We are a start-up selling to home bakers and small cake shops who ice cookies by hand and want repeated patterns. We need a table-top, computer-driven gantry that pipes icing onto flat cookies.

1. About 50 machines a year. The first ten must reach test bakers this season, and we expect changes after they report. It is a low-price product; cost matters more than finish.
2. Cookies are about 90 × 50 × 7 mm. The nozzle must reach at least 200 × 160 mm of the table and lift at least 50 mm above it. The table carries 0.5 kg.
3. One fill holds at least 50 ml. The machine must put 3.5 bar on stiff icing and stop the flow at the end of a line.
4. It travels at 25 mm/s over the table and 10 mm/s up and down. Lines land within 0.5 mm of the drawing, also after the kitchen has warmed by 10 °C.
5. With everything at full travel it stays within 620 mm wide, 600 mm deep and 800 mm high, cords aside. One person carries it: 18 kg at most.
6. It takes moves from a PC over USB and plugs into a wall socket. Apart from the mains cord and an enclosed, earthed supply, nothing carries more than 12 V.
7. A stop button within reach at the front ends all motion, and releasing it restarts nothing. The head must not sink when power fails.
8. Whatever holds or carries icing is food grade and comes out for washing, as does the surface under the cookies. One person refills it with one common hand tool.
9. Owners repair it with ordinary tools and catalogue wear parts.
10. We have a general prototype workshop for wood, metal and plastics, with printing. Outside suppliers offer sheet metal, casting, moulding, extrusion, welding, finishing and circuit assembly.

---

## What the icing asks for

A 60 ml disposable syringe is food grade, cheap and washable, so I build round one. Its 26.6 mm bore has 556 mm², and 3.5 bar on that is 195 N. A stroke of 110 mm gives 61 ml. The plunger is by far the hardest-working axis; the others mostly move their own weight.

## Which part moves

| Choice | Taken | Alternative | Why it loses |
|---|---|---|---|
| Depth motion | Table slides under a fixed bridge | Bridge slides over a fixed table | About 6 kg moves instead of 2 kg, and both uprights need driving |
| Table and carriage drive | Trapezoidal screw | Belt on a 16-tooth 5 mm pulley | 0.24 N m / 12.7 mm = 19 N, against about 15 N of carriage friction |
| Icing pressure | Screw-driven syringe | Compressed air | Needs a compressor, and the dose changes with the icing's thickness |
| Plunger motor | Beside the rod, by belt | In line above it | The rising rod would have to pass through a solid motor shaft |
| Frame | 18 mm MDF | 10 mm aluminium plate | The two base boards go from 4 to 8 kg, and the machine to about 19.5 kg |

The moving table costs depth: 243 mm of table plus 185 mm of travel. The brief has room for it.

## One motor, four axes

All axes use one NEMA 23 stepper, giving about 0.32 N m per ampere. Smaller motors would move the table, but one type means one spare and one hole pattern. Thrust is 2π × torque × efficiency / lead. The efficiencies are estimates.

| Axis | Screw | Needs | Gives |
|---|---|---|---|
| Table | Tr10x4, 42% | 4 N friction | 155 N at rest, 130 N at 25 mm/s |
| Carriage | Tr10x4, 42% | 15 N friction | the same |
| Head | Tr10x2, 27% | 22 N weight, 12 N friction | 200 N |
| Plunger | M6x1, 17%, belt 1.5:1 | 195 N | 280 N at 0.55 A |

At 25 mm/s the 4 mm lead turns at 375 rpm. The head gets the 2 mm lead because its lead angle of 4° locks at any friction above 0.07, so the head stays up without a brake.

## Keeping the nozzle level across the bridge

The syringe hangs 88 mm in front of the bridge rods, which stand 62 mm apart. The head's weight pulls one rod forward and pushes the other back with 22 × 88 / 62 = 31 N. On 16 mm rods over 322 mm that tilts the nozzle down by about 0.1 mm at mid-span; on 12 mm rods it would be 0.3 mm. The table rods are 12 mm and the head rods 10 mm.

Rods stand in blind cups with 0.8 mm of end play, so they do not hold the uprights together. If the carriage drives against the left stop, 155 N acts 138 mm above the foot: 21 N m on a board 18 mm thick. An M6 tie rod at nearly the same height takes that force.

Bushes are flanged bronze. The table's bearers are of the same board as the members that hold its rods, so both spacings grow alike. The HDPE carriage grows about 0.1 mm between its rods in 10 K, so its bushes have 0.1 mm of play; the others have 0.06 mm.

## Closing the plunger's thrust inside the head

The rod pushes down and its nut pushes up against a bearing in the retaining plate. Four M5 bolts return that force to the top plate. Two panels, in front of and behind the syringe, carry it to the nozzle plate under the barrel's shoulder. The M4 panel screws stand 24 mm either side of the syringe, so each carries a quarter: 49 N, or 103 N if fresh grease lets the rod reach an estimated 410 N. At a cross dowel the MDF then sees 103 / (2 × 12 × 10) = 0.43 MPa in shear.

The pusher grips the syringe's thumb pad, so it can draw the piston back and stop the flow. Its tongues run in two guide strips and keep the rod from turning.

The front panel and nozzle plate form a door. Slacken two top screws with a screwdriver and two thumb screws by hand; the door sinks 2.5 mm and slides off forwards.

## Parts a small shop can make now

At 50 a year, and with changes coming, I use no moulds or dies.

| Pieces | Material | Process and what it asks |
|---|---|---|
| Stand, base, uprights, table frame, head plates | MDF, varnished | Routed; inside corners rounded for the cutter, edge holes drilled in jigs |
| Carriage back, ledges, slide | HDPE | Milled; rod bores made in one set-up |
| Table sheet | HDPE | Routed; one hole and one slot, so it can grow |
| Two loose cookie pads | HDPE | Routed from solid 10 mm sheet, so they can be washed |
| Posts, collars, spacers | Stainless steel 303; steel 11SMnPb30; PA6 | Posts sawn, the others turned |
| Rods | Hardened shaft steel | Sawn, faced, chamfered |
| Bushes | Phosphor bronze | Turned, knurled |
| Rod cups, tie tube | ABS | Cups turned, tube sawn |
| Bearing housings, thrust cups | Aluminium 6061-T6 | Turned in one chucking |
| Pusher | Acetal | Milled |
| Drive nut | Brass | Turned |
| Pulleys | Aluminium 6061-T6 | Milled, teeth upward |
| Mast, stop bracket, loose pulley rim | Aluminium 5052-H32 | Laser-cut; mast and bracket bent |
| Yokes, guide strips, tray | ABS | Milled or routed |
| Circuit boards | FR4 | Etched, assembled |

Motors, lead screws with nuts, couplings, 6800 and 6900 bearings, belt, syringe, nozzle, switches, computer supply and fasteners are bought.

## Power, stops and the moving leads

An enclosed ATX supply sits between the two base boards and gives 12 V. The latching stop button cuts the feed to all four drives and drops a self-holding relay. Only the separate start button pulls it in again.

Three axes home on roller-lever switches that open 1.3 mm before a solid stop. The plunger homes on a magnet and reed switch. A locked bolt stops the head with the nozzle 0.5 mm above the sheet.

Leads from head and carriage hang in a loop behind the bridge, are tied to the white tube over the tie rod, and are clipped along the base to the boards at the front. A cable chain would add parts for only 233 mm of travel.

## Building and servicing it

1. Stand, supply, boards and base.
2. Table on its rods and screw, closed by the cross members.
3. Carriage and slide, then bridge rods, uprights and tie rod. Bonded cups and housings sit 0.3 mm loose, and each slide is run end to end before the epoxy sets.
4. Head, drive nut, belt and retaining plate, then syringe and door.

For a new belt the retaining plate lifts off and the plunger motor is unscrewed. The plunger rod needs food-grade grease whenever it has been wiped.

## Check against the brief

1. **Volume and price:** no moulds or dies to wait for; the date for the first ten is to be confirmed, and the price is not costed. Both need suppliers' delivery times and prices.
2. **Work area:** met. Reach is 233 × 185 mm and the nozzle lifts 62 mm. The 0.5 kg load is met by drive force and stiffness: at the table's rear edge it puts 5 × 216 / 86 = 13 N on the rear bearer, bends the rods by about 0.02 mm and can rock that edge by about 0.1 mm within the bush play.
3. **Icing:** 61 ml, met. 3.5 bar is met by calculation with the rod greased: 280 N against 195 N leaves 85 N for the piston's friction, still to be measured; a dry rod might stall near 160 N, or 2.9 bar. A clean end of line is to be tested. Only motor current limits the pressure, so a blocked nozzle could see 410 / 556 = 0.74 MPa, or 7.4 bar, and push icing past the piston. Before release the plunger's thrust path must get a preloaded spring that yields somewhere above 195 N and opens a switch in the drives' feed; a pressure test of the syringe has to give the setting.
4. **Speed and accuracy:** speeds met by calculation. Bush play adds up to about 0.3 mm to either side between nozzle and table, before nut backlash. In 10 K the HDPE sheet shifts a cookie 237 mm from its left pin by 0.00015 × 10 × 237 = 0.36 mm, and the pin has 0.1 mm of play each way: 0.76 mm in all, a miss if the job zero was set cold. The sheet's round hole and its pin must move to mid-width. Growth toward the rear, 0.00015 × 10 × 187 = 0.28 mm, remains, so pin and bush play must shrink until the sum, with backlash, is under 0.5 mm. The 0.5 mm is to be tested, warm and cold. There are no encoders, so lost steps go unseen until the next homing; each job must start with one.
5. **Size and mass:** met at full travel, at 561 × 547 × 717 mm, with the rear pad overhanging the table. Estimated mass is 15.5 kg; weigh the first unit.
6. **Connections:** met for the sockets and the 12 V limit; taking moves from a PC is to be tested with the controller's firmware.
7. **Stop and power loss:** met by design; test both on each machine. The head's stop protects the table only. Pads and cookies stand higher, and a wrong job zero can drive the nozzle into them. Before release the controller must get a lowest height for each job, counted from the home switch: 10 + 7 = 17 mm above the sheet for a cookie on a pad.
8. **Hygiene:** syringe and nozzle are food grade and come out; the table sheet and the loose pads lift off. The food-contact certificate for their HDPE is still to be obtained. Varnished MDF may be wiped, not soaked. The pads are solid HDPE because foil glued to MDF could only be wiped. Refill needs one screwdriver: met.
9. **Repair:** ordinary tools are enough, but the wear parts miss the target in part. Motors, ball bearings, belt and syringe come from catalogues; the bronze bushes and the brass drive nut are ours, and the lead screws are cut to our lengths. Before release the bushes must become catalogue flanged ones, their flanges clamped by screws because a smooth press fit creeps loose in MDF and HDPE, with seats and play worked out anew, and the drive nut must be built round a catalogue brass M6 coupling nut. Question for the buyer: may we supply the lead screws as ready-cut spares?
10. **Shop:** met; we rout, mill and turn, and sheet metal, finishing and circuit boards go outside.

The changes due before release are not yet in the model: it still has our own bronze bushes, our own drive nut and the sheet's fixed pin at the left, and it lacks the plunger's preloaded spring and its switch.

design.py (build123d, millimetres) builds the pieces and their assembly, and ends with product, the parts list, where each made piece names the folder of its shop programs. Its other words: bodies: what moves as one, the first standing still; joins: how the copies of a body hold; joints: a tree, each at 0 in the pose drawn; stops: copies that meet at the end of a range; couples: gears, screws, belts and cables; followers: pushed along until they touch; cables: drawn only; order: each copy with the way it comes from, and how far; show: about six seconds of the product at work; beside: lies by the product; carries: the load of its use; yearly: how many are made in a year; spec: the ratings, loads, sizes and flows of such a product; drives: what moves each axis; tools: tool points with their payload; unit: two parts of one bought reducer or screw. Part 1 of 4:

FILE: design.py
"""Cookie icing gantry: a fixed-bridge MDF machine with a syringe extruder as its fourth stepper axis.

X is the table (along y), Y the carriage (along x), Z the head, E the plunger.
"""

import math

from build123d import *


MDF = 18
EASE = 1.5  # round on the edges of the uprights and of the head's plates
LEAD_IN, HAND_LEAD_IN = 0.5, 1.5  # for parts that are fitted once, and for what goes in by hand at each refill
ROUTER_R = 4  # inside corners of routed outlines

# Screws: clearance hole, pilot hole and countersink by nominal size
CLEAR = {2.2: 2.4, 2.9: 3.2, 3: 3.4, 4: 4.5, 4.2: 4.5, 5: 5.5, 6: 6.6}
PILOT = {2.2: 1.7, 2.9: 2.2, 3: 2.1, 4: 2.8, 4.2: 3.0, 4.8: 3.5}
PITCH = {3: 0.5, 4: 0.7, 5: 0.8, 6: 1.0}
PAN_HEAD = {3.5: (6.9, 2.6), 4: (8, 3.1), 5: (9.5, 3.7), 2.2: (4.2, 1.8), 2.9: (5.5, 2.4), 4.2: (8, 3.5), 4.8: (9.1, 4)}
SINK_WOOD, SINK_ISO = 2, 2.24  # head over shank, wood screws and ISO 10642
WIDE_WASHER, PANEL_WASHER = (5.3, 15, 1.2), (4.3, 12, 1)  # ISO 7093 M5 and M4
INSERT_D, INSERT_L, INSERT_FLANGE, INSERT_LIP = 7, 10, 10, 1
DOWEL_D, DOWEL_L = 6, 20
CROSS_DOWEL, CROSS_THREAD = (8, 10), 4  # M4, 4 from its plain end
STRIKER_D, BOLT_HEAD, CAP_HEAD = 5, (8, 3.5), (8.5, 5)  # the screws that strike the home switches: ISO 4017 and ISO 4762

# NEMA 23 stepper, double shaft
MOTOR_W, MOTOR_L, MOTOR_FLANGE, MOTOR_BOLTS = 56.4, 54, 4.8, 47.14
MOTOR_PILOT, MOTOR_PILOT_H, MOTOR_FLAT_W = 38.1, 1.6, 36
SHAFT_D, SHAFT_L, SHAFT_REAR, SHAFT_FLAT, SHAFT_FLAT_L = 6.35, 20.6, 15, 5.8, 15
FLAT_R = SHAFT_FLAT - SHAFT_D / 2
MOTOR_LEADS = MOTOR_L - 7  # where the leads leave, behind the flange
MOTOR_HOLES = [(i * MOTOR_BOLTS / 2, j * MOTOR_BOLTS / 2) for i in (-1, 1) for j in (-1, 1)]
KNOB_SKIRT, KNOB_D, KNOB_H, KNOB_GAP, KNOB_SCREW = 34, 29, 16, 1, 8
SPACER_D, SPACER_LONG, SPACER_SHORT = 10, 35, 19
SPACER_BORE, SPACER_SEAT = 5.1, 3  # the white spacers fit their screws closely, and those of the bridge stand in seats

# Lead screw drives, the same on X, Y and Z
SCREW_D, SCREW_PITCH, SCREW_ROOT = 10, 2, 7.5
SCREW_FLAT_R, SCREW_FLAT_L = 3.6, 11  # for the coupling's set screw
SCREW_LEAD = {"X": 4, "Y": 4, "Z": 2}  # Tr10x4 P2 for speed; Tr10x2 locks itself under the head
NUT_D, NUT_L, NUT_FLANGE_L, NUT_FLANGE_W, NUT_FLANGE_T, NUT_HOLES = 14, 20, 28, 16, 4, 21
COUPLING_D, COUPLING_L, COUPLING_GRIP, COUPLING_SCREW = 20, 25, 12, 4.5
COUPLING_AT = SHAFT_L - COUPLING_GRIP  # from the motor's flange
SCREW_START = COUPLING_AT + COUPLING_L - COUPLING_GRIP
COLLAR_D, COLLAR_L, COLLAR_BOSS, COLLAR_BOSS_L = 20, 9, 12.5, 1
COLLAR_SCREW = (COLLAR_L + COLLAR_BOSS_L) / 2
B6800, B6900 = (10, 12.9, 19, 5), (10, 13.8, 22, 6)  # bore, inner ring, outside, width
HOUSING_D, HOUSING_FLANGE, HOUSING_LIP, HOUSING_BORE = 24, 30, 2, 16
GLUE_GAP = 0.3  # a bonded part is that much under its hole, so that it lines up with its rod or screw before the epoxy sets
PRESS, WOOD_PRESS, N7 = 0.03, 0.1, 0.015  # how much a seat is under what is pressed into it: in plastic, in MDF, in aluminium
CUP_FLOOR, CUP_PLAY, ROD_END_PLAY = 2, 0.03, 0.8
BUSH_WALL, BUSH_L, BUSH_EDGE, BUSH_FLANGE, BUSH_LIP = 1, 18, 0.3, 2.5, 1  # the flange stands 2.5 off the rod
BUSH_PLAY = {"X": 0.06, "Y": 0.1, "Z": 0.06}  # the plastic carriage grows 0.1 between its rods in 10 K

# Home switch, subminiature with a roller lever: sizes from the middle between its two holes
SWITCH_L, SWITCH_T, SWITCH_HOLES, SWITCH_FOOT, SWITCH_TOP, SWITCH_TAGS = 20, 6.4, 9.5, 2.9, 7.3, 6.5
SWITCH_PILOT, SWITCH_POLE = 7.5, 8
LEVER_PIVOT, LEVER_L, LEVER_W, ROLLER_D, ROLLER_OFF = (7.5, 8.4), 14.5, 3.6, 4.8, 6.5
# The switch opens when the roller's crown is down to 14.5. The axis meets its solid stop 1.3 later, and the lever could go 1.1 further still.
CROWN_FREE, CROWN_STOPPED, CROWN_LOWEST = 18.4, 13.2, SWITCH_TOP + ROLLER_D
LEVER_FREE, LEVER_LOWEST = (math.degrees(math.asin((z - ROLLER_D / 2 - LEVER_PIVOT[1]) / LEVER_L)) for z in (CROWN_FREE, CROWN_LOWEST))

# Stand
BASE_W, BASE_D = 390, 380
FOOT_D, FOOT_H, FOOT_IN = 20, 4, 25
SUB_TOP = FOOT_H + MDF
BASE_TOP = 143
RISER_H = BASE_TOP - MDF - SUB_TOP
REAR_RISER_Y, REAR_RISER_X = 176, (-110, 164)
SPINE_X, SPINE_Y = -70, (-100, REAR_RISER_Y - MDF / 2)
STAND_SCREWS = [(SPINE_X, -60), (SPINE_X, 70), *((x, REAR_RISER_Y) for x in (-75, -25, 85))]
POST_D, POST_IN, POSTS = 8, 10, [(-97, -165), (97, -165)]
WINDOW_X, WINDOW_Y = (122, 156), (53, 117)  # vent above the supply
PSU_W, PSU_D, PSU_H, PSU_X = 150, 140, 86, 75  # ATX
PSU_HOLES = [(-69, 80), (69, 80), (69, 16), (-45, 6)]  # ATX pattern, from the middle of its foot
PSU_SCREW = (3.5, 0.794, 22.2)  # 6-32 UNC x 7/8: diameter, pitch, length
PSU_CUTOUT = (120, 46, 49)  # wide, high, middle above the foot; its sill covers the point of a stand screw
FAN_Z, RISER_PILOT = 46, 22.5  # above the foot; depth of the stand screws' pilots in the rear riser
INLET_AT, INLET, CONNECTOR_OUT, WALL_PLUG = (39, 38), (26, 14, 20), 40, (-20, 262, 17)  # IEC 60320 C14 and its cord
STOP_X, STOP_Y, STOP_Z, STOP_HOLE, STOP_L = 160, -205, 62, 22.5, 42  # clear of the base's edge, so that a palm strikes it from the front
START_X, START_D, START_L, START_POLE = 122, 12, 22, 2.5
BRACKET_X, BRACKET_W, BRACKET_H, BRACKET_FOOT, BRACKET_T = 145, 80, 64, 60, 4
BRACKET_SCREWS = [(-25, 35), (25, 35)]
BRACKET_HOLES = [(STOP_X - BRACKET_X, STOP_HOLE), (START_X - BRACKET_X, START_D + 0.2)]
MOLEX_AT, MOLEX_L, MOLEX_W, MOLEX_H, MOLEX_PITCH = (41, -145), 21, 23, 8, 5.08  # the supply's four-pole drive plug and its mate

# Boards on their tray
TRAY_X, TRAY_D, TRAY_Z, TRAY_TONGUE = (-180, 74), 42, (1, 10), 24
TRAY_SCREWS = [(x, -BASE_D / 2 + 14) for x in (-135, -55, 40)]
PCB_T, PCB_HOLE, PCB_SPACER_D, PCB_SPACER_H = 1.6, 3.2, 6, 4
PCB_Z, PCB_Y = TRAY_Z[1] + PCB_SPACER_H, -212
CONTROLLER_SIZE, CONTROLLER_X = (68, 34), -144
CONTROLLER_HOLES = [(-30, -13), (-30, 13), (30, -13), (30, 13)]
DRIVER_SIZE, DRIVER_X = (174, 40), -15
DRIVER_HOLES = [(-83, -16), (-83, 16), (0, 16), (83, -16), (83, 16)]
PCB_SCREWS = [(x0 + x, PCB_Y + y) for x0, holes in ((CONTROLLER_X, CONTROLLER_HOLES), (DRIVER_X, DRIVER_HOLES)) for x, y in holes]
SWITCH_SOCKETS = [(x, 12, 0) for x in (-3.5, 5, 13.5, 22)]  # X, Y, Z, E: x, y and angle on the controller
MOTOR_SOCKETS = [(x, 15.5, 0) for x in (-43, -15, 15, 43)]  # Y, X, Z, E on the driver board
CONTROLLER_LINK, DRIVER_LINK, POWER_SOCKET, START_SOCKET, USB_SOCKET = (22, -3, 90), (-76, 0, 90), (70, 13, 0), (81, 1.5, 90), (-29, 0, 0)
LINK = ["GND", "RUN", "DATA", "CLOCK", "LATCH", "POWER"]
XH, VH = (2.5, 5.8, 7), (3.96, 8.4, 9)  # JST sockets: pitch, depth, height
PLUG_OUT, PLUG_GRIP, USB_SIZE = 3, 0.04, (9, 7.7, 4)

# X axis: the table
X_AXIS_Z, X_ROD_D, X_ROD_X = 159, 12, 75
MEMBER_L, MEMBER_H, MEMBER_SCREW_X, MEMBER_DOWEL_X = 196, 31, 50, 39
FRONT_MEMBER_Y, REAR_MEMBER_Y = -BASE_D / 2 + MDF / 2, 156
MEMBER_SCREWS = [(s * MEMBER_SCREW_X, y) for y in (FRONT_MEMBER_Y, REAR_MEMBER_Y) for s in (-1, 1)]
MEMBER_DOWELS = [(s * MEMBER_DOWEL_X, y) for y in (FRONT_MEMBER_Y, REAR_MEMBER_Y) for s in (-1, 1)]
CUP_D, CUP_FLANGE, CUP_LIP = 20, 26, 2
COUPLING_HOLE = 22
BLOCK_T, BLOCK_X, BLOCK_H, BLOCK_SCREWS = 15, (5, 40), 72, [(28, -6), (28, 6)]
WASHER_SEAT = 1  # the motor's washers are sunk, so that its pilot reaches into the blocks
X_MOTOR_Y = -BASE_D / 2 - BLOCK_T + WASHER_SEAT - WIDE_WASHER[2]
KEY_Y, KEY_HOLES = X_MOTOR_Y + COUPLING_AT + COUPLING_L - COUPLING_SCREW, (3.4, 6)  # a key reaches the coupling's rear screw from below, through member and base
X_SCREW_L, X_JOURNAL = 362, 43
TABLE_W, TABLE_Y, DECK_W = 288, (-161, 82), 276
DECK_Z, DECK_T, SHEET_T = BASE_TOP + MEMBER_H + 1, 12, 3
TABLE_TOP = DECK_Z + DECK_T + SHEET_T
SHEET_PINS, PIN_D, PIN_L, PIN_OUT, PIN_PLAY, PIN_SLOT = [(s * 125, TABLE_Y[0] + 11) for s in (-1, 1)], 4, 12, 2.5, 0.2, 2
BEARER_X, BEARER_DROP, BEARER_Y = (-112, 90), 13, (-134, -48)  # short on the right, where the harness runs
BEARER_HOLE = SCREW_D + 1  # the nut's barrel points away from the board, so that its screws have wood round them
DECK_SCREW_X = (-55, -25, 25, 55)
TABLE_STOP, TABLE_STOP_X = (40, 19, 9), 37  # two blocks behind the front member
X_RANGE = (FRONT_MEMBER_Y + MDF + TABLE_STOP[1] - BEARER_Y[0], REAR_MEMBER_Y - MDF - HOUSING_LIP - COLLAR_L - BEARER_Y[1])  # from the blocks to the collar
X_STRIKER_L, X_STRIKER_X = 20, -(MEMBER_L + SWITCH_T) / 2
X_STRIKER_OUT = BEARER_Y[0] - MDF / 2 + X_RANGE[0] - FRONT_MEMBER_Y - CROWN_STOPPED - BOLT_HEAD[1]
PAD_L, PAD_W, PAD_T = 137, 121, 10
PADS = [(-64, 5, 90), (78, 35, 0)]  # x, y, angle
COOKIE = (90, 50, 7)
COOKIES = [(84, -130, 6), (95, -70, 0)]

# Y axis: the bridge
SPAN = 322
Y_AXIS_Y, Y_AXIS_Z, Y_ROD_D, Y_ROD_GAP = 115, 281, 16, 62
Y_CUP_FLANGE = 30
Y_ROD_Z = (Y_AXIS_Z - Y_ROD_GAP / 2, Y_AXIS_Z + Y_ROD_GAP / 2)
HEAD_X, HEAD_W = -62, 76
Y_RANGE = (CUP_LIP - (SPAN - HEAD_W) / 2 - HEAD_X, (SPAN - HEAD_W) / 2 - HOUSING_LIP - COLLAR_L - HEAD_X)  # from the left cups to the collar
TOE_H = 51
UPRIGHT = [(7, 0, 0), (7, TOE_H, 22), (60, TOE_H, 5), (62, 130, 130), (99, 190, 24), (128, 190, 24), (154, 146, 60), (155, TOE_H, 5), (190, TOE_H, 14), (190, 0, 0)]  # y, height, corner radius
MOTOR_SHOULDER = [(139, 190, 24), (155, 164, 30)]  # the left one is fuller at the rear, for the motor's inserts
UPRIGHT_BOLT_Y, UPRIGHT_DOWEL_Y = (42, 168), (80, 135)
UPRIGHT_X = (SPAN + MDF) / 2
BASE_DOWELS = [(s * UPRIGHT_X, y) for s in (-1, 1) for y in UPRIGHT_DOWEL_Y] + MEMBER_DOWELS
TIE_Y, TIE_Z, TIE_L, TIE_TUBE_D, TIE_TUBE_WALL = 144, 273, 378, 16, 4.5
Y_MOTOR_X = -SPAN / 2 - MDF - SPACER_LONG
Y_SCREW_L, Y_JOURNAL = 383, 41

# Z axis: carriage and slide; x from the middle of the head
BACK_T, BACK_Z, LEDGE_T = 34, (237, 385), 12
BACK_Y = (Y_AXIS_Y - BACK_T / 2, Y_AXIS_Y + BACK_T / 2)
UPPER_LEDGE_Y, LOWER_LEDGE_Y = 59, 71
LEDGE_SCREWS = [(i * 10, Y_AXIS_Y + j * 12) for i in (-1, 1) for j in (-1, 1)]
Y_NUT_POCKET = 7
Y_SWITCH_Z = 298
Y_SWITCH_X = CROWN_STOPPED - SPAN / 2 - HEAD_X - Y_RANGE[0]
Z_AXIS_Y, Z_ROD_D, Z_ROD_X = 87, 10, 28
Z_CUP_D, Z_CUP_FLANGE, Z_CUP_LIP, Z_CUP_PRESS = 14, 18, 1.5, 0.08
Z_MOTOR_Z = BACK_Z[1] + LEDGE_T + SPACER_LONG
Z_SCREW_L, Z_JOURNAL = 184, 20
SLIDE_Y, SLIDE_Z, SLIDE_POCKET = (58, BACK_Y[0] - 1), (286, 350), (22, 8.5)
SLIDE_SCREWS = [(i * 9, z) for i in (-1, 1) for z in (302, 334)]
Z_RANGE = (-28, BACK_Z[1] - Z_CUP_LIP - SLIDE_Z[1])  # from the stop bolt to the upper cups
Z_STOP_AT, Z_STOP_L = (-17, 75), 30  # a bolt under the slide, set and locked so that the nozzle can't reach the table
Z_STOP_OUT = SLIDE_Z[0] + Z_RANGE[0] - BACK_Z[0] - BOLT_HEAD[1]
Z_SWITCH_Y, Z_SWITCH_Z, Z_STRIKER_L = 70, BACK_Z[1] + 8, 10  # the case stays above the slide's path
Z_STRIKER_Y, Z_STRIKER_Z = Z_SWITCH_Y + ROLLER_OFF, Z_SWITCH_Z - CROWN_STOPPED - Z_RANGE[1] - CAP_HEAD[0] / 2

X_BUSH_SEAT = X_ROD_D + 2 * BUSH_WALL - WOOD_PRESS
Y_BUSH_SEAT, Z_BUSH_SEAT = (d + 2 * BUSH_WALL - PRESS for d in (Y_ROD_D, Z_ROD_D))
BUSH_SUNK = BUSH_LIP + 0.2

# Head; x and y from the syringe's axis
HEAD_Y, GAP = 27, 26
PANEL_Z = (247, 490)
PLATE_Y = (-38, GAP / 2 + MDF)
PLATE_SCREW_X, PLATE_SCREW_Y, NOTCH_W, NOTCH_D = 18.5, 24, 6, 16.5
THUMB_SCREW_X, THUMB_SCREW_HEAD, THUMB_SCREW_SLOT = 27, (16, 3.5), 5.5
TOP_SCREWS = [(s * PLATE_SCREW_X, side * PLATE_SCREW_Y) for side in (-1, 1) for s in (-1, 1)]
FOOT_SCREWS = TOP_SCREWS[:2] + [(s * THUMB_SCREW_X, PLATE_SCREW_Y) for s in (-1, 1)]
PANEL_SCREW_L, PANEL_HOLE, CROSS_DOWEL_IN = 40, 24, 16
CROSS_DOWELS = [(x, y, PANEL_Z[1] - CROSS_DOWEL_IN) for x, y in TOP_SCREWS] + [(x, y, PANEL_Z[0] + CROSS_DOWEL_IN) for x, y in FOOT_SCREWS]
CHANNEL_W, CHANNEL_D = 34, 4
RELIEF_W, RELIEF_D, RELIEF_Z = 62, 1, 358  # in the back panel, where it passes the Z motor and its spacers
DOOR_PLAY, DOOR_DROP = 0.5, 2.5  # beside each side block; how far the door sinks on its slackened screws
TOP_PLATE_L, TOP_PLATE_TOP = 202, PANEL_Z[1] + MDF
RETAINER_GAP, RETAINER_NOTCH_W, RETAINER_NOTCH_D, RETAINER_BORE = 21, 11, 22, 18
RETAINER_Z = TOP_PLATE_TOP + RETAINER_GAP
THRUST_D, THRUST_L = 26, 8  # cups for the drive nut's bearings
RETAINER_BOLTS = [(-31, -22), (31, -22), (26, 9), (-31, 21)]  # the third stands inside the belt
SIDE_BLOCK_Y, SIDE_BLOCK_Z, SIDE_BLOCK_R = (-19, 28), (325, 389), 5
SIDE_SCREWS = [(7, 336), (7, 353)]
STRIP_X, STRIP_T, STRIP_IN, STRIP_GROOVE = 25, 6, 3, (8, 3)
BACK_GROOVE, DOOR_GROOVE, GROOVE_MOUTH = STRIP_T + 0.2, STRIP_T + 0.4, 1
MAST_W, MAST_Z, MAST_T, MAST_FLANGE, MAST_EYE, MAST_SCREW_X, MAST_CORNER = 61, (516, 600), 1.5, 9, 36, 22.5, 3
CLIP_AT = (-24, 570)

# Harness
SADDLE_BORE, SADDLE_W, SADDLE_WALL, SADDLE_SCREW = 9, 10, 1.2, 10
CARRIAGE_SADDLE, UPRIGHT_SADDLE = (18, 372), (148, 228)  # x, z on the carriage's back; y, z inside the left upright
BASE_SADDLES = [(-105, 183, 0), (113, 30, 90), (116, -60, 90)]  # x, y, angle; they keep it out of the table's way
LASHING_X, LASHING_W, LASHING_T = -48, 4.8, 1  # cable tie on the tie tube
PC_PLUG = (-245, -150)
TAPE_L, TAPE_W, TAPE_T, TAPES = 52, 17, 0.4, [(117, -150), (112, 175)]
TIE_W, HARNESS_TIES = 2.5, [((31, 165, 337), (0, 0, -1)), ((20, 163, 294), (-0.6, 0, -0.8)), ((-21, 196, 160), (1, 0, 0)), ((86, -202, 133), (-0.8, 0, -0.6))]  # place and heading

# E axis: 60 ml syringe, pusher, rod and belt drive
E_RANGE = (-55, 55)
BARREL_BORE, BARREL_D, BARREL_Z, BARREL_EARS, BARREL_FLANGE_T, BARREL_EDGE = 26.6, 29, (237, 361), 50, 2, 1  # BD Plastipak
BARREL_ROOM, BARREL_SEAT = 32, BARREL_D - 2 * BARREL_EDGE + 0.1  # between the yokes and in the nozzle plate; the floor of its conical seat
LUER_D, LUER_L, LUER_TAPER, LUER_COLLAR = 4, 10, 0.06, 10  # ISO 80369-7
NOZZLE_PLATE_SLOTS = [(0, 0, LUER_COLLAR + 1), *((x, y, THUMB_SCREW_SLOT) for x, y in FOOT_SCREWS[2:])]  # x, y, width
NOZZLE_Z, NOZZLE_BORE = TABLE_TOP - Z_RANGE[0] + 0.5, 1.6  # at the foot of its stroke it just clears the table
PISTON_Z, PISTON_H, PLUNGER_L, THUMB_D, THUMB_T = BARREL_Z[0] + 3.5 - E_RANGE[0], 10, 132, 30, 2.6
THUMB_NUT, THUMB_NUT_LIFT = (24, 5), 1  # it clamps the thumb pad on the pusher's lips
PUSHER_D, PUSHER_LIP, PUSHER_NECK = 20, 3, 18
PUSHER_SLOT, PUSHER_WINDOW = (THUMB_D + 2, THUMB_T + THUMB_NUT_LIFT), (THUMB_NUT[0] + 1, THUMB_T + THUMB_NUT_LIFT + THUMB_NUT[1])
PUSHER_Z = PISTON_Z + PLUNGER_L - THUMB_T - PUSHER_LIP
PUSHER_H = PANEL_Z[1] - E_RANGE[1] - PUSHER_Z  # its wings stop on the top plate, and its lips on the yokes
PUSHER_BRIDGE, PUSHER_BOSS = (34, 3.5), (14, 4)  # across and high, one on the other
PUSHER_TOP = PUSHER_H + PUSHER_BRIDGE[1] + PUSHER_BOSS[1]
TONGUE_R, TONGUE_PLAY = 2.5, (0.6, 0.2)  # at its root; at its tip, across it
ROD_D, ROD_L, ROD_Z = 6, 200, PUSHER_Z + PUSHER_LIP + PUSHER_SLOT[1]
YOKE_X, YOKE_T, YOKE_Z, YOKE_SCREW = (BARREL_ROOM / 2, HEAD_W / 2 + DOOR_PLAY), 22, (326, PUSHER_Z + E_RANGE[0]), (27, 344.5)
EAR_SLOT_X, EAR_SLOT_Y, EAR_SLOT_Z, EAR_SLOT_R = 26.5, 11.3, (BARREL_Z[1] - BARREL_FLANGE_T - 1.2, BARREL_Z[1] + 0.4), 1.5
BUMPER, BUMPER_X, BUMPER_SQUEEZE, BUMPER_ROOM = (8, 3), 20.5, 0.6, 11  # rubber over each ear
BUMPER_Z = BARREL_Z[1] + BUMPER[1] - BUMPER_SQUEEZE
REED, REED_Z, REED_FLANGE, REED_SCREWS = (23, 8, 6), 379, (6, 3), [(-7, 7), (7, 7)]  # the plunger's home switch, behind the left side block
MAGNET, MAGNET_X, MAGNET_SEAT = (4, 4), -23.5, (3.9, 4.2)
BELT_PITCH, BELT_TEETH, BELT_W, BELT_BACK, BELT_CORD = 5, 70, 9, 1.7, 0.57
TOOTH_W, TOOTH_H, TOOTH_ROOT = 3.05, 2.06, 0.43  # the belt's tooth, HTD 5M
GROOVE_R, GROOVE_D, GROOVE_FLARE, GROOVE_TIP = 1.6, 2.2, 6, 0.48  # the pulleys' groove, HTD 5M to ISO 13050
MOTOR_TEETH, NUT_TEETH = 16, 24
MOTOR_PITCH_R, NUT_PITCH_R = (n * BELT_PITCH / math.tau for n in (MOTOR_TEETH, NUT_TEETH))
FREE_BELT = BELT_TEETH * BELT_PITCH - math.pi * (MOTOR_PITCH_R + NUT_PITCH_R)
BELT_CENTRES = (FREE_BELT + math.sqrt(FREE_BELT**2 - 8 * (NUT_PITCH_R - MOTOR_PITCH_R) ** 2)) / 4
BELT_Z, PULLEY_W, PULLEY_RIM, PULLEY_RIM_T = TOP_PLATE_TOP + 5.5, 11, 2, 1.5
PULLEY_Z = BELT_Z - (PULLEY_W - BELT_W) / 2
SLEEVE_D, SLEEVE_PLAY, SLEEVE_COLLAR, SLEEVE_THREAD = 13, 0.03, (16, 2), 15
RIM_Z, RIM_D, RIM_BORE = PULLEY_Z - PULLEY_RIM_T, 41, SLEEVE_D + 0.2  # the nut pulley's lower rim is a disc
E_MOTOR_Z, E_MOTOR_SLOT = TOP_PLATE_TOP + WIDE_WASHER[2] + SPACER_SHORT, 3

LOW = (Align.CENTER, Align.CENTER, Align.MIN)
HIGH = (Align.CENTER, Align.CENTER, Align.MAX)
UP, DOWN, LEFT, RIGHT, FRONT, REAR = (0, 0, 1), (0, 0, -1), (-1, 0, 0), (1, 0, 0), (0, -1, 0), (0, 1, 0)


def at(point, way=UP, x=None):
    """A place whose z axis points that way."""
    return Plane(point, x_dir=x or (REAR if way[0] else RIGHT), z_dir=way).location


def brick(x, y, z, mode=Mode.ADD):
    """A box between two values on each axis."""
    with Locations((sum(x) / 2, sum(y) / 2, sum(z) / 2)):
        Box(abs(x[1] - x[0]), abs(y[1] - y[0]), abs(z[1] - z[0]), mode=mode)


def both(size):
    return (-size / 2, size / 2)


def holes(points, way, d, depth):
    """Holes that start at these points, in a face that looks that way."""
    with Locations(*(at(p, way) for p in points)):
        Cylinder(d / 2, depth, align=HIGH, mode=Mode.SUBTRACT)


def drilled(points, way, d, depth):
    """Blind holes that end in a twist drill's point."""
    holes(points, way, d, depth)
    with Locations(*(at(p, way) * Pos(0, 0, -depth) for p in points)):
        Cone(0, d / 2, 0.3 * d, align=HIGH, mode=Mode.SUBTRACT)


def mouths(points, way, d, rim=LEAD_IN):
    """A 90 degree countersink round holes of diameter d."""
    with Locations(*(at(p, way) for p in points)):
        Cone(d / 2, d / 2 + rim, rim, align=HIGH, mode=Mode.SUBTRACT)


def seats(points, way, d, depth):
    """Holes with a lead-in."""
    holes(points, way, d, depth)
    mouths(points, way, d)


def bush_seats(points, way, rod_d, seat):
    """The mouths of a bore, with a recess for the bush's flange."""
    holes(points, way, rod_d + 2 * BUSH_FLANGE + 0.4, BUSH_SUNK)
    mouths([Vector(p) - Vector(way) * BUSH_SUNK for p in points], way, seat)


def countersunk(points, way, size, depth, head=SINK_WOOD):
    holes(points, way, CLEAR[size], depth)
    mouths(points, way, CLEAR[size], (head * size - CLEAR[size]) / 2)


def tapped(points, way, size, depth):
    """Blind threads, with the core hole three pitches deeper."""
    holes(points, way, size, depth)
    drilled(points, way, size - PITCH[size], depth + 3 * PITCH[size])


def turned(profile):
    """A half section, from (radius, z) points, to revolve about z."""
    with BuildSketch(Plane.XZ) as section:
        with BuildLine():
            Polyline(profile, close=True)
        make_face()
    return section.sketch


def rims(part, axis, ends=(0, -1)):
    """The outline edges of the end faces along an axis."""
    levels = part.faces().filter_by(axis).group_by(axis)
    return [edge for end in ends for face in levels[end] for edge in face.outer_wire().edges()]


# ---------------------------------------------------------------- stand and base


def make_sub_base():
    with BuildPart() as board:
        Box(BASE_W, BASE_D, MDF, align=LOW)
        countersunk([(x, y, 0) for x, y in STAND_SCREWS], DOWN, 4, MDF)
        holes([(x, y, 0) for x, y in TRAY_SCREWS], DOWN, PILOT[3], 14)
        holes([(BRACKET_X + x, STOP_Y + y, MDF) for x, y in BRACKET_SCREWS], UP, PILOT[4.2], MDF)
        holes([(x, y, MDF) for x, y in POSTS], UP, POST_D, POST_IN)
    return board.part


def make_base():
    with BuildPart() as board:
        Box(BASE_W, BASE_D, MDF, align=LOW)
        with BuildSketch():
            with Locations((sum(WINDOW_X) / 2, sum(WINDOW_Y) / 2)):
                RectangleRounded(WINDOW_X[1] - WINDOW_X[0], WINDOW_Y[1] - WINDOW_Y[0], ROUTER_R + 1)
        extrude(amount=MDF, mode=Mode.SUBTRACT)
        countersunk([(x, y, MDF) for x, y in STAND_SCREWS], UP, 4, MDF)
        holes([(x, y, MDF) for x, y in MEMBER_SCREWS], UP, PILOT[4], MDF)
        holes([(s * UPRIGHT_X, y, MDF) for s in (-1, 1) for y in UPRIGHT_BOLT_Y], UP, INSERT_D, MDF)
        holes([(x, y, MDF) for x, y in BASE_DOWELS], UP, DOWEL_D, DOWEL_L / 2)
        holes([(0, KEY_Y, MDF)], UP, KEY_HOLES[1], MDF)
        holes([(Pos(x, y, MDF) * Rot(0, 0, angle) * Pos(0, -SADDLE_SCREW)).position for x, y, angle in BASE_SADDLES], UP, PILOT[2.9], 12)
        holes([(x, y, 0) for x, y in POSTS], DOWN, POST_D, POST_IN)
    return board.part


def make_spine():
    with BuildPart() as riser:
        brick(both(MDF), SPINE_Y, (0, RISER_H))
        for z, way in ((0, DOWN), (RISER_H, UP)):
            drilled([(0, y, z) for _, y in STAND_SCREWS[:2]], way, PILOT[4], 24)
    return riser.part


def make_rear_riser():
    """It also carries the supply, whose fan, inlet and switch look out through it."""
    with BuildPart() as riser:
        brick(REAR_RISER_X, both(MDF), (0, RISER_H))
        with BuildSketch(Plane.XZ):
            with Locations((PSU_X, PSU_CUTOUT[2])):
                RectangleRounded(*PSU_CUTOUT[:2], ROUTER_R + 1)
        extrude(amount=MDF, both=True, mode=Mode.SUBTRACT)
        holes([(PSU_X + x, MDF / 2, z) for x, z in PSU_HOLES], REAR, CLEAR[4], MDF)
        for z, way in ((0, DOWN), (RISER_H, UP)):
            drilled([(x, 0, z) for x, _ in STAND_SCREWS[2:]], way, PILOT[4], RISER_PILOT)
    return riser.part


def rod(d, length):
    with BuildPart() as bar:
        Cylinder(d / 2, length)
        chamfer(bar.edges().filter_by(GeomType.CIRCLE), LEAD_IN)
    return bar.part


def make_post():
    return rod(POST_D, RISER_H + 2 * POST_IN)


def make_stop_bracket():
    """It carries the stop button and the start button."""
    t = BRACKET_T
    with BuildPart() as bracket:
        with BuildSketch(Plane.YZ) as side:
            Polygon((0, 0), (BRACKET_FOOT, 0), (BRACKET_FOOT, t), (t, t), (t, BRACKET_H), (0, BRACKET_H), align=None)
            fillet(side.vertices().sort_by_distance((0, 0, 0))[0], 2 * t)
            fillet(side.vertices().sort_by_distance((t, t, 0))[0], t)
        extrude(amount=BRACKET_W / 2, both=True)
        fillet(bracket.edges().filter_by(Axis.Y).group_by(Axis.Z)[-1] + bracket.edges().filter_by(Axis.Z).group_by(Axis.Y)[-1], 3)
        for x, d in BRACKET_HOLES:
            holes([(x, 0, STOP_Z - SUB_TOP)], FRONT, d, t)
        holes([(x, y, 0) for x, y in BRACKET_SCREWS], DOWN, CLEAR[4.2], t)
    return bracket.part


def make_tray():
    """A tongue reaches under the sub-base."""
    edge = -BASE_D / 2
    with BuildPart() as tray:
        brick(TRAY_X, (edge - TRAY_D, edge + TRAY_TONGUE), TRAY_Z)
        fillet(tray.edges().filter_by(Axis.Z), 2)
        brick(TRAY_X, (edge, edge + TRAY_TONGUE), (FOOT_H, TRAY_Z[1]), Mode.SUBTRACT)
        countersunk([(x, y, TRAY_Z[0]) for x, y in TRAY_SCREWS], DOWN, 3, TRAY_Z[1])
        holes([(x, y, TRAY_Z[1]) for x, y in PCB_SCREWS], UP, PILOT[2.9], TRAY_Z[1])
    return tray.part


def circuit_board(size, fixings):
    with BuildPart() as board:
        Box(*size, PCB_T, align=LOW)
        holes([(x, y, PCB_T) for x, y in fixings], UP, PCB_HOLE, PCB_T)
    return board.part


def make_controller_board():
    return circuit_board(CONTROLLER_SIZE, CONTROLLER_HOLES)


def make_driver_board():
    with BuildPart() as board:
        add(circuit_board(DRIVER_SIZE, DRIVER_HOLES))
        holes([(POWER_SOCKET[0] + x, POWER_SOCKET[1], PCB_T) for x in both(VH[0])], UP, 1.7, PCB_T)
    return board.part


# ---------------------------------------------------------------- parts that the three axes share


def cup(rod_d, d, length, flange, lip):
    """A blind socket for a rod's end; z = 0 is the board's inner face."""
    r, c = (rod_d + CUP_PLAY) / 2, LEAD_IN
    with BuildPart() as socket:
        revolve(turned([(0, -length), (d / 2 - c, -length), (d / 2, c - length), (d / 2, 0), (flange / 2, 0), (flange / 2, lip), (r + c, lip), (r, lip - c), (r, CUP_FLOOR - length), (0, CUP_FLOOR - length)]), Axis.Z)
    return socket.part


def make_x_cup():
    return cup(X_ROD_D, CUP_D - GLUE_GAP, MDF, CUP_FLANGE, CUP_LIP)


def make_y_cup():
    return cup(Y_ROD_D, CUP_D - GLUE_GAP, MDF, Y_CUP_FLANGE, CUP_LIP)


def make_z_cup():
    return cup(Z_ROD_D, Z_CUP_D + Z_CUP_PRESS, LEDGE_T, Z_CUP_FLANGE, Z_CUP_LIP)


def make_x_rod():
    return rod(X_ROD_D, REAR_MEMBER_Y - FRONT_MEMBER_Y + MDF - 2 * CUP_FLOOR - ROD_END_PLAY)


def make_y_rod():
    return rod(Y_ROD_D, SPAN + 2 * (MDF - CUP_FLOOR) - ROD_END_PLAY)


def make_z_rod():
    return rod(Z_ROD_D, BACK_Z[1] - BACK_Z[0] + 2 * (LEDGE_T - CUP_FLOOR) - ROD_END_PLAY)


def make_bearing_housing():
    """A 6800 bearing goes into each end, against the rib between them."""
    r, seat, rib, width, c = (HOUSING_D - GLUE_GAP) / 2, (B6800[2] - N7) / 2, HOUSING_BORE / 2, B6800[3], LEAD_IN
    outside = [(r - c, -MDF), (r, c - MDF), (r, 0), (HOUSING_FLANGE / 2, 0), (HOUSING_FLANGE / 2, HOUSING_LIP)]
    inside = [(seat + c, HOUSING_LIP), (seat, HOUSING_LIP - c), (seat, HOUSING_LIP - width), (rib, HOUSING_LIP - width), (rib, width - MDF), (seat, width - MDF), (seat, c - MDF), (seat + c, -MDF)]
    with BuildPart() as housing:
        revolve(turned(outside + inside), Axis.Z)
    return housing.part


def make_collar():
    """Its boss, at z = 0, touches only the bearing's inner ring."""
    r, bore, c = COLLAR_D / 2, SCREW_D / 2, LEAD_IN
    with BuildPart() as collar:
        revolve(turned([(bore, 0), (COLLAR_BOSS / 2, 0), (COLLAR_BOSS / 2, COLLAR_BOSS_L), (r - c, COLLAR_BOSS_L), (r, COLLAR_BOSS_L + c), (r, COLLAR_L - c), (r - c, COLLAR_L), (bore, COLLAR_L)]), Axis.Z)
        holes([(r, 0, COLLAR_SCREW)], RIGHT, 4, r)
    return collar.part


def sleeve(bore, d, length):
    with BuildPart() as tube:
        Cylinder(d / 2, length, align=LOW)
        Hole(bore / 2)
    return tube.part


def bush(rod_d, play):
    """It runs oiled, and is pressed home on its flange, at z = 0. Its outside is knurled, since a smooth fit would creep loose."""
    bore, r, flange = (rod_d + play) / 2, rod_d / 2 + BUSH_WALL, rod_d / 2 + BUSH_FLANGE
    with BuildPart() as liner:
        revolve(turned([(bore, -BUSH_L), (r - BUSH_EDGE, -BUSH_L), (r, BUSH_EDGE - BUSH_L), (r, 0), (flange, 0), (flange, BUSH_LIP), (bore, BUSH_LIP)]), Axis.Z)
    return liner.part


def make_x_bush():
    return bush(X_ROD_D, BUSH_PLAY["X"])


def make_y_bush():
    return bush(Y_ROD_D, BUSH_PLAY["Y"])


def make_z_bush():
    return bush(Z_ROD_D, BUSH_PLAY["Z"])


def make_white_spacer():
    return sleeve(SPACER_BORE, SPACER_D, SPACER_LONG + SPACER_SEAT)


def make_z_spacer():
    return sleeve(SPACER_BORE, SPACER_D, SPACER_LONG)


def make_red_spacer():
    return sleeve(CLEAR[5], SPACER_D, SPACER_SHORT)


# ---------------------------------------------------------------- table


def member(centre_hole, inner):
    """A cross member, whose face toward the table looks the way `inner`; the origin is on the lead screw."""
    foot, face = BASE_TOP - X_AXIS_Z, inner[1] * MDF / 2
    with BuildPart() as bar:
        brick(both(MEMBER_L), both(MDF), (foot, foot + MEMBER_H))
        seats([(s * X_ROD_X, face, 0) for s in (-1, 1)], inner, CUP_D, MDF)
        seats([(0, face, 0)], inner, centre_hole, MDF)
        holes([(s * MEMBER_SCREW_X, 0, foot + MEMBER_H) for s in (-1, 1)], UP, CLEAR[4], MEMBER_H)
        drilled([(s * MEMBER_DOWEL_X, 0, foot) for s in (-1, 1)], DOWN, DOWEL_D, DOWEL_L / 2 + 1)
    return bar.part


def make_front_member():
    with BuildPart() as bar:
        add(member(COUPLING_HOLE, REAR))
        holes([(s * x, -MDF / 2, z) for s in (-1, 1) for x, z in BLOCK_SCREWS], FRONT, PILOT[4], MDF)
        holes([(-MEMBER_L / 2, 0, z) for z in both(SWITCH_HOLES)], LEFT, PILOT[2.2], SWITCH_PILOT)
        holes([(0, KEY_Y - FRONT_MEMBER_Y, BASE_TOP - X_AXIS_Z)], DOWN, KEY_HOLES[0], X_AXIS_Z - BASE_TOP)
    return bar.part


def make_rear_member():
    """Its screws are sunk, since the deck passes over it."""
    with BuildPart() as bar:
        add(member(HOUSING_D, FRONT))
        countersunk([(s * MEMBER_SCREW_X, 0, BASE_TOP + MEMBER_H - X_AXIS_Z) for s in (-1, 1)], UP, 4, MEMBER_H)
    return bar.part


def make_motor_block():
    """The right one; turned over about the shaft it is the left one. Its recess clears the motor's pilot."""
    face = -BLOCK_T
    with BuildPart() as block:
        brick(BLOCK_X, (face, 0), both(BLOCK_H))
        holes([(0, face, 0)], FRONT, COUPLING_HOLE, BLOCK_T)
        holes([(0, face, 0)], FRONT, MOTOR_PILOT + 0.3, MOTOR_PILOT_H)
        countersunk([(x, face, z) for x, z in BLOCK_SCREWS], FRONT, 4, BLOCK_T)
        holes([(MOTOR_BOLTS / 2, face, z) for z in both(MOTOR_BOLTS)], FRONT, PILOT[4.8], BLOCK_T)
        holes([(MOTOR_BOLTS / 2, face, z) for z in both(MOTOR_BOLTS)], FRONT, WIDE_WASHER[1] + 0.2, WASHER_SEAT)
    return block.part


def make_table_stop():
    with BuildPart() as block:
        Box(*TABLE_STOP, align=LOW)
    return block.part


def make_bearer():
    """Of the same board as the cross members, so that bushes and rods stay as far apart in warmth and damp."""
    top, face = DECK_Z - X_AXIS_Z, -MDF / 2
    with BuildPart() as bearer:
        brick(BEARER_X, both(MDF), (-BEARER_DROP, top))
        seats([(s * X_ROD_X, face, 0) for s in (-1, 1)], FRONT, X_BUSH_SEAT, MDF)
        seats([(0, face, 0)], FRONT, BEARER_HOLE, MDF)
        holes([(x, face, 0) for x in both(NUT_HOLES)], FRONT, PILOT[2.9], 14)
        holes([(X_STRIKER_X, face, ROLLER_OFF)], FRONT, INSERT_D, MDF)
        drilled([(x, 0, top) for x in DECK_SCREW_X], UP, PILOT[4], 21)
    return bearer.part


def make_deck():
    with BuildPart() as deck:
        brick(both(DECK_W), TABLE_Y, (0, DECK_T))
        countersunk([(x, y, DECK_T) for x in DECK_SCREW_X for y in BEARER_Y], UP, 4, DECK_T)
        seats([(x, y, DECK_T) for x, y in SHEET_PINS], UP, PIN_D - WOOD_PRESS, PIN_L - PIN_OUT)
    return deck.part


def make_table_sheet():
    """It lies on two pins and lifts off for washing. The right one is in a slot, so that the sheet grows freely when it is warm."""
    with BuildPart() as sheet:
        brick(both(TABLE_W), TABLE_Y, (0, SHEET_T))
        fillet(sheet.edges().filter_by(Axis.Z), 1)
        with BuildSketch():
            with Locations(SHEET_PINS[0]):
                Circle((PIN_D + PIN_PLAY) / 2)
            with Locations(SHEET_PINS[1]):
                SlotCenterToCenter(PIN_SLOT, PIN_D + PIN_PLAY)
        extrude(amount=SHEET_T, mode=Mode.SUBTRACT)
    return sheet.part


def make_pad():
    """Solid, so that it can be washed like the table sheet."""
    with BuildPart() as pad:
        Box(PAD_L, PAD_W, PAD_T, align=LOW)
        fillet(pad.edges().filter_by(Axis.Z), 1)
    return pad.part


# ---------------------------------------------------------------- bridge


def upright(corners, inner):
    """x = 0 is the middle of the board, z = 0 its foot; the face toward the carriage looks the way `inner`."""
    face = inner[0] * MDF / 2
    with BuildPart() as side:
        with BuildSketch(Plane.YZ) as outline:
            Polygon(*[(y, z) for y, z, _ in corners[::-1]], align=None)
            for y, z, radius in corners[1:-1]:
                fillet(outline.vertices().sort_by_distance((y, z, 0))[0], radius)
        extrude(amount=MDF / 2, both=True)
        fillet([edge for edge in rims(side, Axis.X) if edge.center().Z > 1], EASE)
        seats([(face, Y_AXIS_Y, z - BASE_TOP) for z in Y_ROD_Z], inner, CUP_D, MDF)
        seats([(face, Y_AXIS_Y, Y_AXIS_Z - BASE_TOP)], inner, HOUSING_D, MDF)
        holes([(face, TIE_Y, TIE_Z - BASE_TOP)], inner, CLEAR[6], MDF)
        holes([(0, y, 0) for y in UPRIGHT_BOLT_Y], DOWN, CLEAR[5], TOE_H)
        drilled([(0, y, 0) for y in UPRIGHT_DOWEL_Y], DOWN, DOWEL_D, DOWEL_L / 2 + 1)
    return side.part


def make_right_upright():
    return upright(UPRIGHT, LEFT)


def make_left_upright():
    corners = [(Y_AXIS_Y + y, Y_AXIS_Z - BASE_TOP + z) for y, z in MOTOR_HOLES]
    with BuildPart() as side:
        add(upright(UPRIGHT[:5] + MOTOR_SHOULDER + UPRIGHT[7:], RIGHT))
        holes([(MDF / 2, y, z) for y, z in corners], RIGHT, INSERT_D, INSERT_L)
        holes([(MDF / 2, y, z) for y, z in corners], RIGHT, CLEAR[5], MDF)
        seats([(-MDF / 2, y, z) for y, z in corners], LEFT, SPACER_D, SPACER_SEAT)
        holes([(MDF / 2, UPRIGHT_SADDLE[0] - SADDLE_SCREW, UPRIGHT_SADDLE[1] - BASE_TOP)], RIGHT, PILOT[2.9], 12)
    return side.part


def make_tie_tube():
    return sleeve(TIE_TUBE_D - 2 * TIE_TUBE_WALL, TIE_TUBE_D, SPAN)


# ---------------------------------------------------------------- carriage


def make_carriage_back():
    left = -HEAD_W / 2
    with BuildPart() as back:
        brick(both(HEAD_W), BACK_Y, BACK_Z)
        holes([(left, Y_AXIS_Y, z) for z in Y_ROD_Z], LEFT, Y_BUSH_SEAT, HEAD_W)
        for x, way in zip(both(HEAD_W), (LEFT, RIGHT)):
            bush_seats([(x, Y_AXIS_Y, z) for z in Y_ROD_Z], way, Y_ROD_D, Y_BUSH_SEAT)
        holes([(left, Y_AXIS_Y, Y_AXIS_Z)], LEFT, NUT_D, HEAD_W)
        with BuildSketch(Plane.YZ.offset(left)):
            with Locations((Y_AXIS_Y, Y_AXIS_Z)):
                SlotOverall(NUT_FLANGE_L + 1, NUT_FLANGE_W + 1, rotation=90)
        extrude(amount=Y_NUT_POCKET, mode=Mode.SUBTRACT)
        drilled([(left + Y_NUT_POCKET, Y_AXIS_Y, Y_AXIS_Z + z) for z in both(NUT_HOLES)], LEFT, PILOT[2.9], 13)
        for z, way in zip(BACK_Z, (DOWN, UP)):
            tapped([(x, y, z) for x, y in LEDGE_SCREWS], way, 4, 10)
        holes([(Y_SWITCH_X, BACK_Y[1], Y_SWITCH_Z + z) for z in both(SWITCH_HOLES)], REAR, PILOT[2.2], SWITCH_PILOT)
        holes([(CARRIAGE_SADDLE[0] + SADDLE_SCREW, BACK_Y[1], CARRIAGE_SADDLE[1])], REAR, PILOT[2.9], 12)
    return back.part


def ledge(front, inner, outer):
    """z = 0 is the face toward the slide, which looks the way `inner`."""
    far = outer[2] * LEDGE_T
    with BuildPart() as plate:
        brick(both(HEAD_W), (front, BACK_Y[1]), (0, far))
        seats([(s * Z_ROD_X, Z_AXIS_Y, 0) for s in (-1, 1)], inner, Z_CUP_D, LEDGE_T)
        seats([(0, Z_AXIS_Y, 0)], inner, B6800[2] - PRESS, B6800[3])
        holes([(0, Z_AXIS_Y, 0)], inner, HOUSING_BORE, LEDGE_T)
        countersunk([(x, y, far) for x, y in LEDGE_SCREWS], outer, 4, LEDGE_T, SINK_ISO)
    return plate.part


def make_lower_ledge():
    return ledge(LOWER_LEDGE_Y, UP, DOWN)


def make_upper_ledge():
    with BuildPart() as plate:
        add(ledge(UPPER_LEDGE_Y, DOWN, UP))
        holes([(x, Z_AXIS_Y + y, LEDGE_T) for x, y in MOTOR_HOLES], UP, 5, LEDGE_T)
        holes([(-HEAD_W / 2, Z_SWITCH_Y + y, Z_SWITCH_Z - BACK_Z[1]) for y in both(SWITCH_HOLES)], LEFT, PILOT[2.2], SWITCH_PILOT)
    return plate.part


def make_slide():
    (low, high), (wide, deep) = SLIDE_Z, SLIDE_POCKET
    with BuildPart() as slide:
        brick(both(HEAD_W), SLIDE_Y, SLIDE_Z)
        holes([(s * Z_ROD_X, Z_AXIS_Y, high) for s in (-1, 1)], UP, Z_BUSH_SEAT, high - low)
        for z, way in zip(SLIDE_Z, (DOWN, UP)):
            bush_seats([(s * Z_ROD_X, Z_AXIS_Y, z) for s in (-1, 1)], way, Z_ROD_D, Z_BUSH_SEAT)
        seats([(0, Z_AXIS_Y, low)], DOWN, NUT_D, high - low)
        with BuildSketch(Plane.XY.offset(high)):  # room for the upper collar
            with Locations((0, Z_AXIS_Y + wide / 2)):
                SlotCenterToCenter(wide, wide, rotation=90)
        extrude(amount=-deep, mode=Mode.SUBTRACT)
        holes([(x, Z_AXIS_Y, low) for x in both(NUT_HOLES)], DOWN, PILOT[2.9], 14)
        tapped([(x, SLIDE_Y[0], z) for x, z in SLIDE_SCREWS], FRONT, 5, 18)
        tapped([(-HEAD_W / 2, Z_STRIKER_Y, Z_STRIKER_Z)], LEFT, STRIKER_D, Z_STRIKER_L + 2)
        tapped([(*Z_STOP_AT, low)], DOWN, STRIKER_D, Z_STOP_L - Z_STOP_OUT + 4)
    return slide.part


# ---------------------------------------------------------------- head


def grooves(y, width):
    """Where the two guide strips stand in a panel's face."""
    with BuildSketch(Plane.XZ.offset(-y)) as slots:
        with Locations([(s * (STRIP_X + STRIP_T / 2), (YOKE_Z[1] + PANEL_Z[1]) / 2) for s in (-1, 1)]):
            SlotCenterToCenter(PANEL_Z[1] - YOKE_Z[1], width, rotation=90)
    return slots.sketch

def panel(side, groove):
    """side -1 is the front panel, 1 the back one. Each carries half of the plunger's thrust, from cross dowels at its foot to those at its top."""
    faces = (side * GAP / 2, side * (GAP / 2 + MDF))
    inner, rear, screws = faces[0], max(faces), side * PLATE_SCREW_Y
    with BuildPart() as board:
        brick(both(HEAD_W), faces, PANEL_Z)
        brick(both(CHANNEL_W), (inner, inner + side * CHANNEL_D), PANEL_Z, Mode.SUBTRACT)
        extrude(grooves(inner, groove), amount=STRIP_IN, both=True, mode=Mode.SUBTRACT)
        holes([(x, rear, z) for x, y, z in CROSS_DOWELS if y == screws], REAR, CROSS_DOWEL[0], rear - screws + CROSS_THREAD)
        for z, way, places in zip(PANEL_Z, (DOWN, UP), (FOOT_SCREWS, TOP_SCREWS)):
            drilled([(x, y, z) for x, y in places if y == screws], way, CLEAR[4], PANEL_HOLE)
    return board.part


def make_front_panel():
    """With the nozzle plate it is a door. Its top screws and the thumb screws are slackened four turns; it sinks, and slides off to the front with no screw taken out."""
    with BuildPart() as board:
        add(panel(-1, DOOR_GROOVE))
        chamfer([edge for edge in board.edges().filter_by(Axis.Z).group_by(Axis.Y)[-1] if abs(edge.center().X) > HEAD_W / 2 - 1], HAND_LEAD_IN)
        extrude(grooves(-GAP / 2, DOOR_GROOVE + 2 * GROOVE_MOUTH), amount=GROOVE_MOUTH, taper=45, mode=Mode.SUBTRACT)
    return board.part


def make_back_panel():
    with BuildPart() as board:
        add(panel(1, BACK_GROOVE))
        with BuildSketch(Plane.XZ.offset(-PLATE_Y[1])):
            with Locations((0, PANEL_Z[1])):
                RectangleRounded(RELIEF_W, 2 * (PANEL_Z[1] - RELIEF_Z), ROUTER_R + 1)
        extrude(amount=RELIEF_D, mode=Mode.SUBTRACT)
        countersunk([(x, GAP / 2 + CHANNEL_D, z) for x, z in SLIDE_SCREWS], FRONT, 5, MDF, SINK_ISO)
        holes([(s * YOKE_SCREW[0], GAP / 2, YOKE_SCREW[1]) for s in (-1, 1)], FRONT, PILOT[4.2], MDF)
    return board.part


def notched_plate(length, notch_w, notch_d, eased=(0, -1)):
    """The blank of the head's three level plates, with two notches in its front edge."""
    with BuildPart() as plate:
        with BuildSketch() as outline:
            with Locations((-HEAD_W / 2, PLATE_Y[0])):
                Rectangle(length, PLATE_Y[1] - PLATE_Y[0], align=Align.MIN)
            with Locations([(s * PLATE_SCREW_X, PLATE_Y[0]) for s in (-1, 1)]):
                SlotOverall(2 * notch_d, notch_w, rotation=90, mode=Mode.SUBTRACT)
            fillet(outline.vertices().group_by(Axis.Y)[0] + outline.vertices().group_by(Axis.Y)[-1], 2)
        extrude(amount=MDF)
        fillet(rims(plate, Axis.Z, eased), EASE)
    return plate.part


def make_nozzle_plate():
    """The barrel's shoulder stands in its conical seat, which centres the nozzle and takes the thrust. Its slots are open to the rear."""
    rear, floor = PLATE_Y[1], BARREL_Z[0] + BARREL_EDGE - PANEL_Z[0] + MDF
    with BuildPart() as plate:
        add(notched_plate(HEAD_W, NOTCH_W, NOTCH_D))
        with BuildSketch(Plane.XY.offset(floor)):
            with Locations((0, rear)):
                SlotCenterToCenter(2 * rear, BARREL_ROOM, rotation=90)
        extrude(amount=MDF, mode=Mode.SUBTRACT)
        mouths([(0, 0, floor)], UP, BARREL_SEAT, BARREL_EDGE)
        with BuildSketch():
            for x, y, wide in NOZZLE_PLATE_SLOTS:
                with Locations((x, rear)):
                    SlotCenterToCenter(2 * (rear - y), wide, rotation=90)
        extrude(amount=MDF, mode=Mode.SUBTRACT)
    return plate.part


def make_top_plate():
    """The door's screws stand at the ends of its notches, clear of the belt."""
    with BuildPart() as plate:
        add(notched_plate(TOP_PLATE_L, NOTCH_W, NOTCH_D))
        seats([(0, 0, MDF)], UP, THRUST_D, THRUST_L)
        holes([(0, 0, MDF)], UP, RETAINER_BORE, MDF)
        holes([(0, 0, 0)], DOWN, PUSHER_BRIDGE[0] + 1, PUSHER_BRIDGE[1] + 1)
        holes([(x, y, MDF) for x, y in TOP_SCREWS[2:]], UP, CLEAR[4], MDF)
        holes([(x, y, 0) for x, y in RETAINER_BOLTS], DOWN, INSERT_D, MDF)
        holes([(x, y, 0) for x, y in RETAINER_BOLTS], DOWN, INSERT_FLANGE + 0.4, INSERT_LIP + 0.2)
        holes([(BELT_CENTRES, 0, MDF)], UP, 10, MDF)
        with BuildSketch():  # the motor slides in these to tension the belt
            with Locations([(BELT_CENTRES + x, y) for x, y in MOTOR_HOLES]):
                SlotCenterToCenter(E_MOTOR_SLOT, CLEAR[5])
        extrude(amount=MDF, mode=Mode.SUBTRACT)
    return plate.part


def make_retaining_plate():
    """Its notches let a driver reach the front panel's screws."""
    with BuildPart() as plate:
        add(notched_plate(HEAD_W, RETAINER_NOTCH_W, RETAINER_NOTCH_D))
        seats([(0, 0, 0)], DOWN, THRUST_D, THRUST_L)
        holes([(0, 0, 0)], DOWN, RETAINER_BORE, MDF)
        holes([(x, y, MDF) for x, y in RETAINER_BOLTS], UP, CLEAR[5], MDF)
        drilled([(s * MAST_SCREW_X, PLATE_Y[1], MDF / 2) for s in (-1, 1)], REAR, PILOT[2.9], 15)
    return plate.part


def make_side_block():
    with BuildPart() as block:
        brick(both(MDF), SIDE_BLOCK_Y, SIDE_BLOCK_Z)
        fillet(block.edges().filter_by(Axis.X), SIDE_BLOCK_R)
        fillet(rims(block, Axis.X), EASE)
        holes([(MDF / 2, y, z) for y, z in SIDE_SCREWS], RIGHT, CLEAR[4.2], MDF)
    return block.part


def make_right_yoke():
    """An ear of the syringe's flange slides into its slot. The door lifts the barrel 1.2, and the ear then squeezes the bumper above it."""
    front, (low, high), c = GAP / 2 - YOKE_T, EAR_SLOT_Z, HAND_LEAD_IN
    with BuildPart() as yoke:
        brick(YOKE_X, (front, GAP / 2), YOKE_Z)
        with BuildSketch(Plane.YZ.offset(YOKE_X[0])):
            with Locations((EAR_SLOT_Y, low)):
                RectangleRounded(2 * YOKE_T, high - low, EAR_SLOT_R, align=(Align.MAX, Align.MIN))
            with Locations((0, low)):
                RectangleRounded(BUMPER_ROOM, BUMPER_Z - low, EAR_SLOT_R, align=(Align.CENTER, Align.MIN))
            Polygon((front, low - c), (front + c, low), (front + c, high), (front, high + c), align=None)
        extrude(amount=EAR_SLOT_X - YOKE_X[0], mode=Mode.SUBTRACT)
        holes([(YOKE_SCREW[0], front, YOKE_SCREW[1])], FRONT, CLEAR[4.2], YOKE_T)
        holes([(YOKE_X[1], y, z) for y, z in SIDE_SCREWS], RIGHT, PILOT[4.2], 15)
    return yoke.part


def make_left_yoke():
    with BuildPart() as yoke:
        add(mirror(make_right_yoke(), Plane.YZ, mode=Mode.PRIVATE))
    return yoke.part


def make_guide_strip():
    with BuildPart() as strip:
        brick((STRIP_X, STRIP_X + STRIP_T), both(GAP + 2 * STRIP_IN), (YOKE_Z[1], PANEL_Z[1]))
        brick((STRIP_X, STRIP_X + STRIP_GROOVE[1]), both(STRIP_GROOVE[0]), (YOKE_Z[1], PANEL_Z[1]), Mode.SUBTRACT)
        holes([(STRIP_X + STRIP_T, -y, REED_Z + z) for z, y in REED_SCREWS], RIGHT, PILOT[2.2], STRIP_T)
    return strip.part
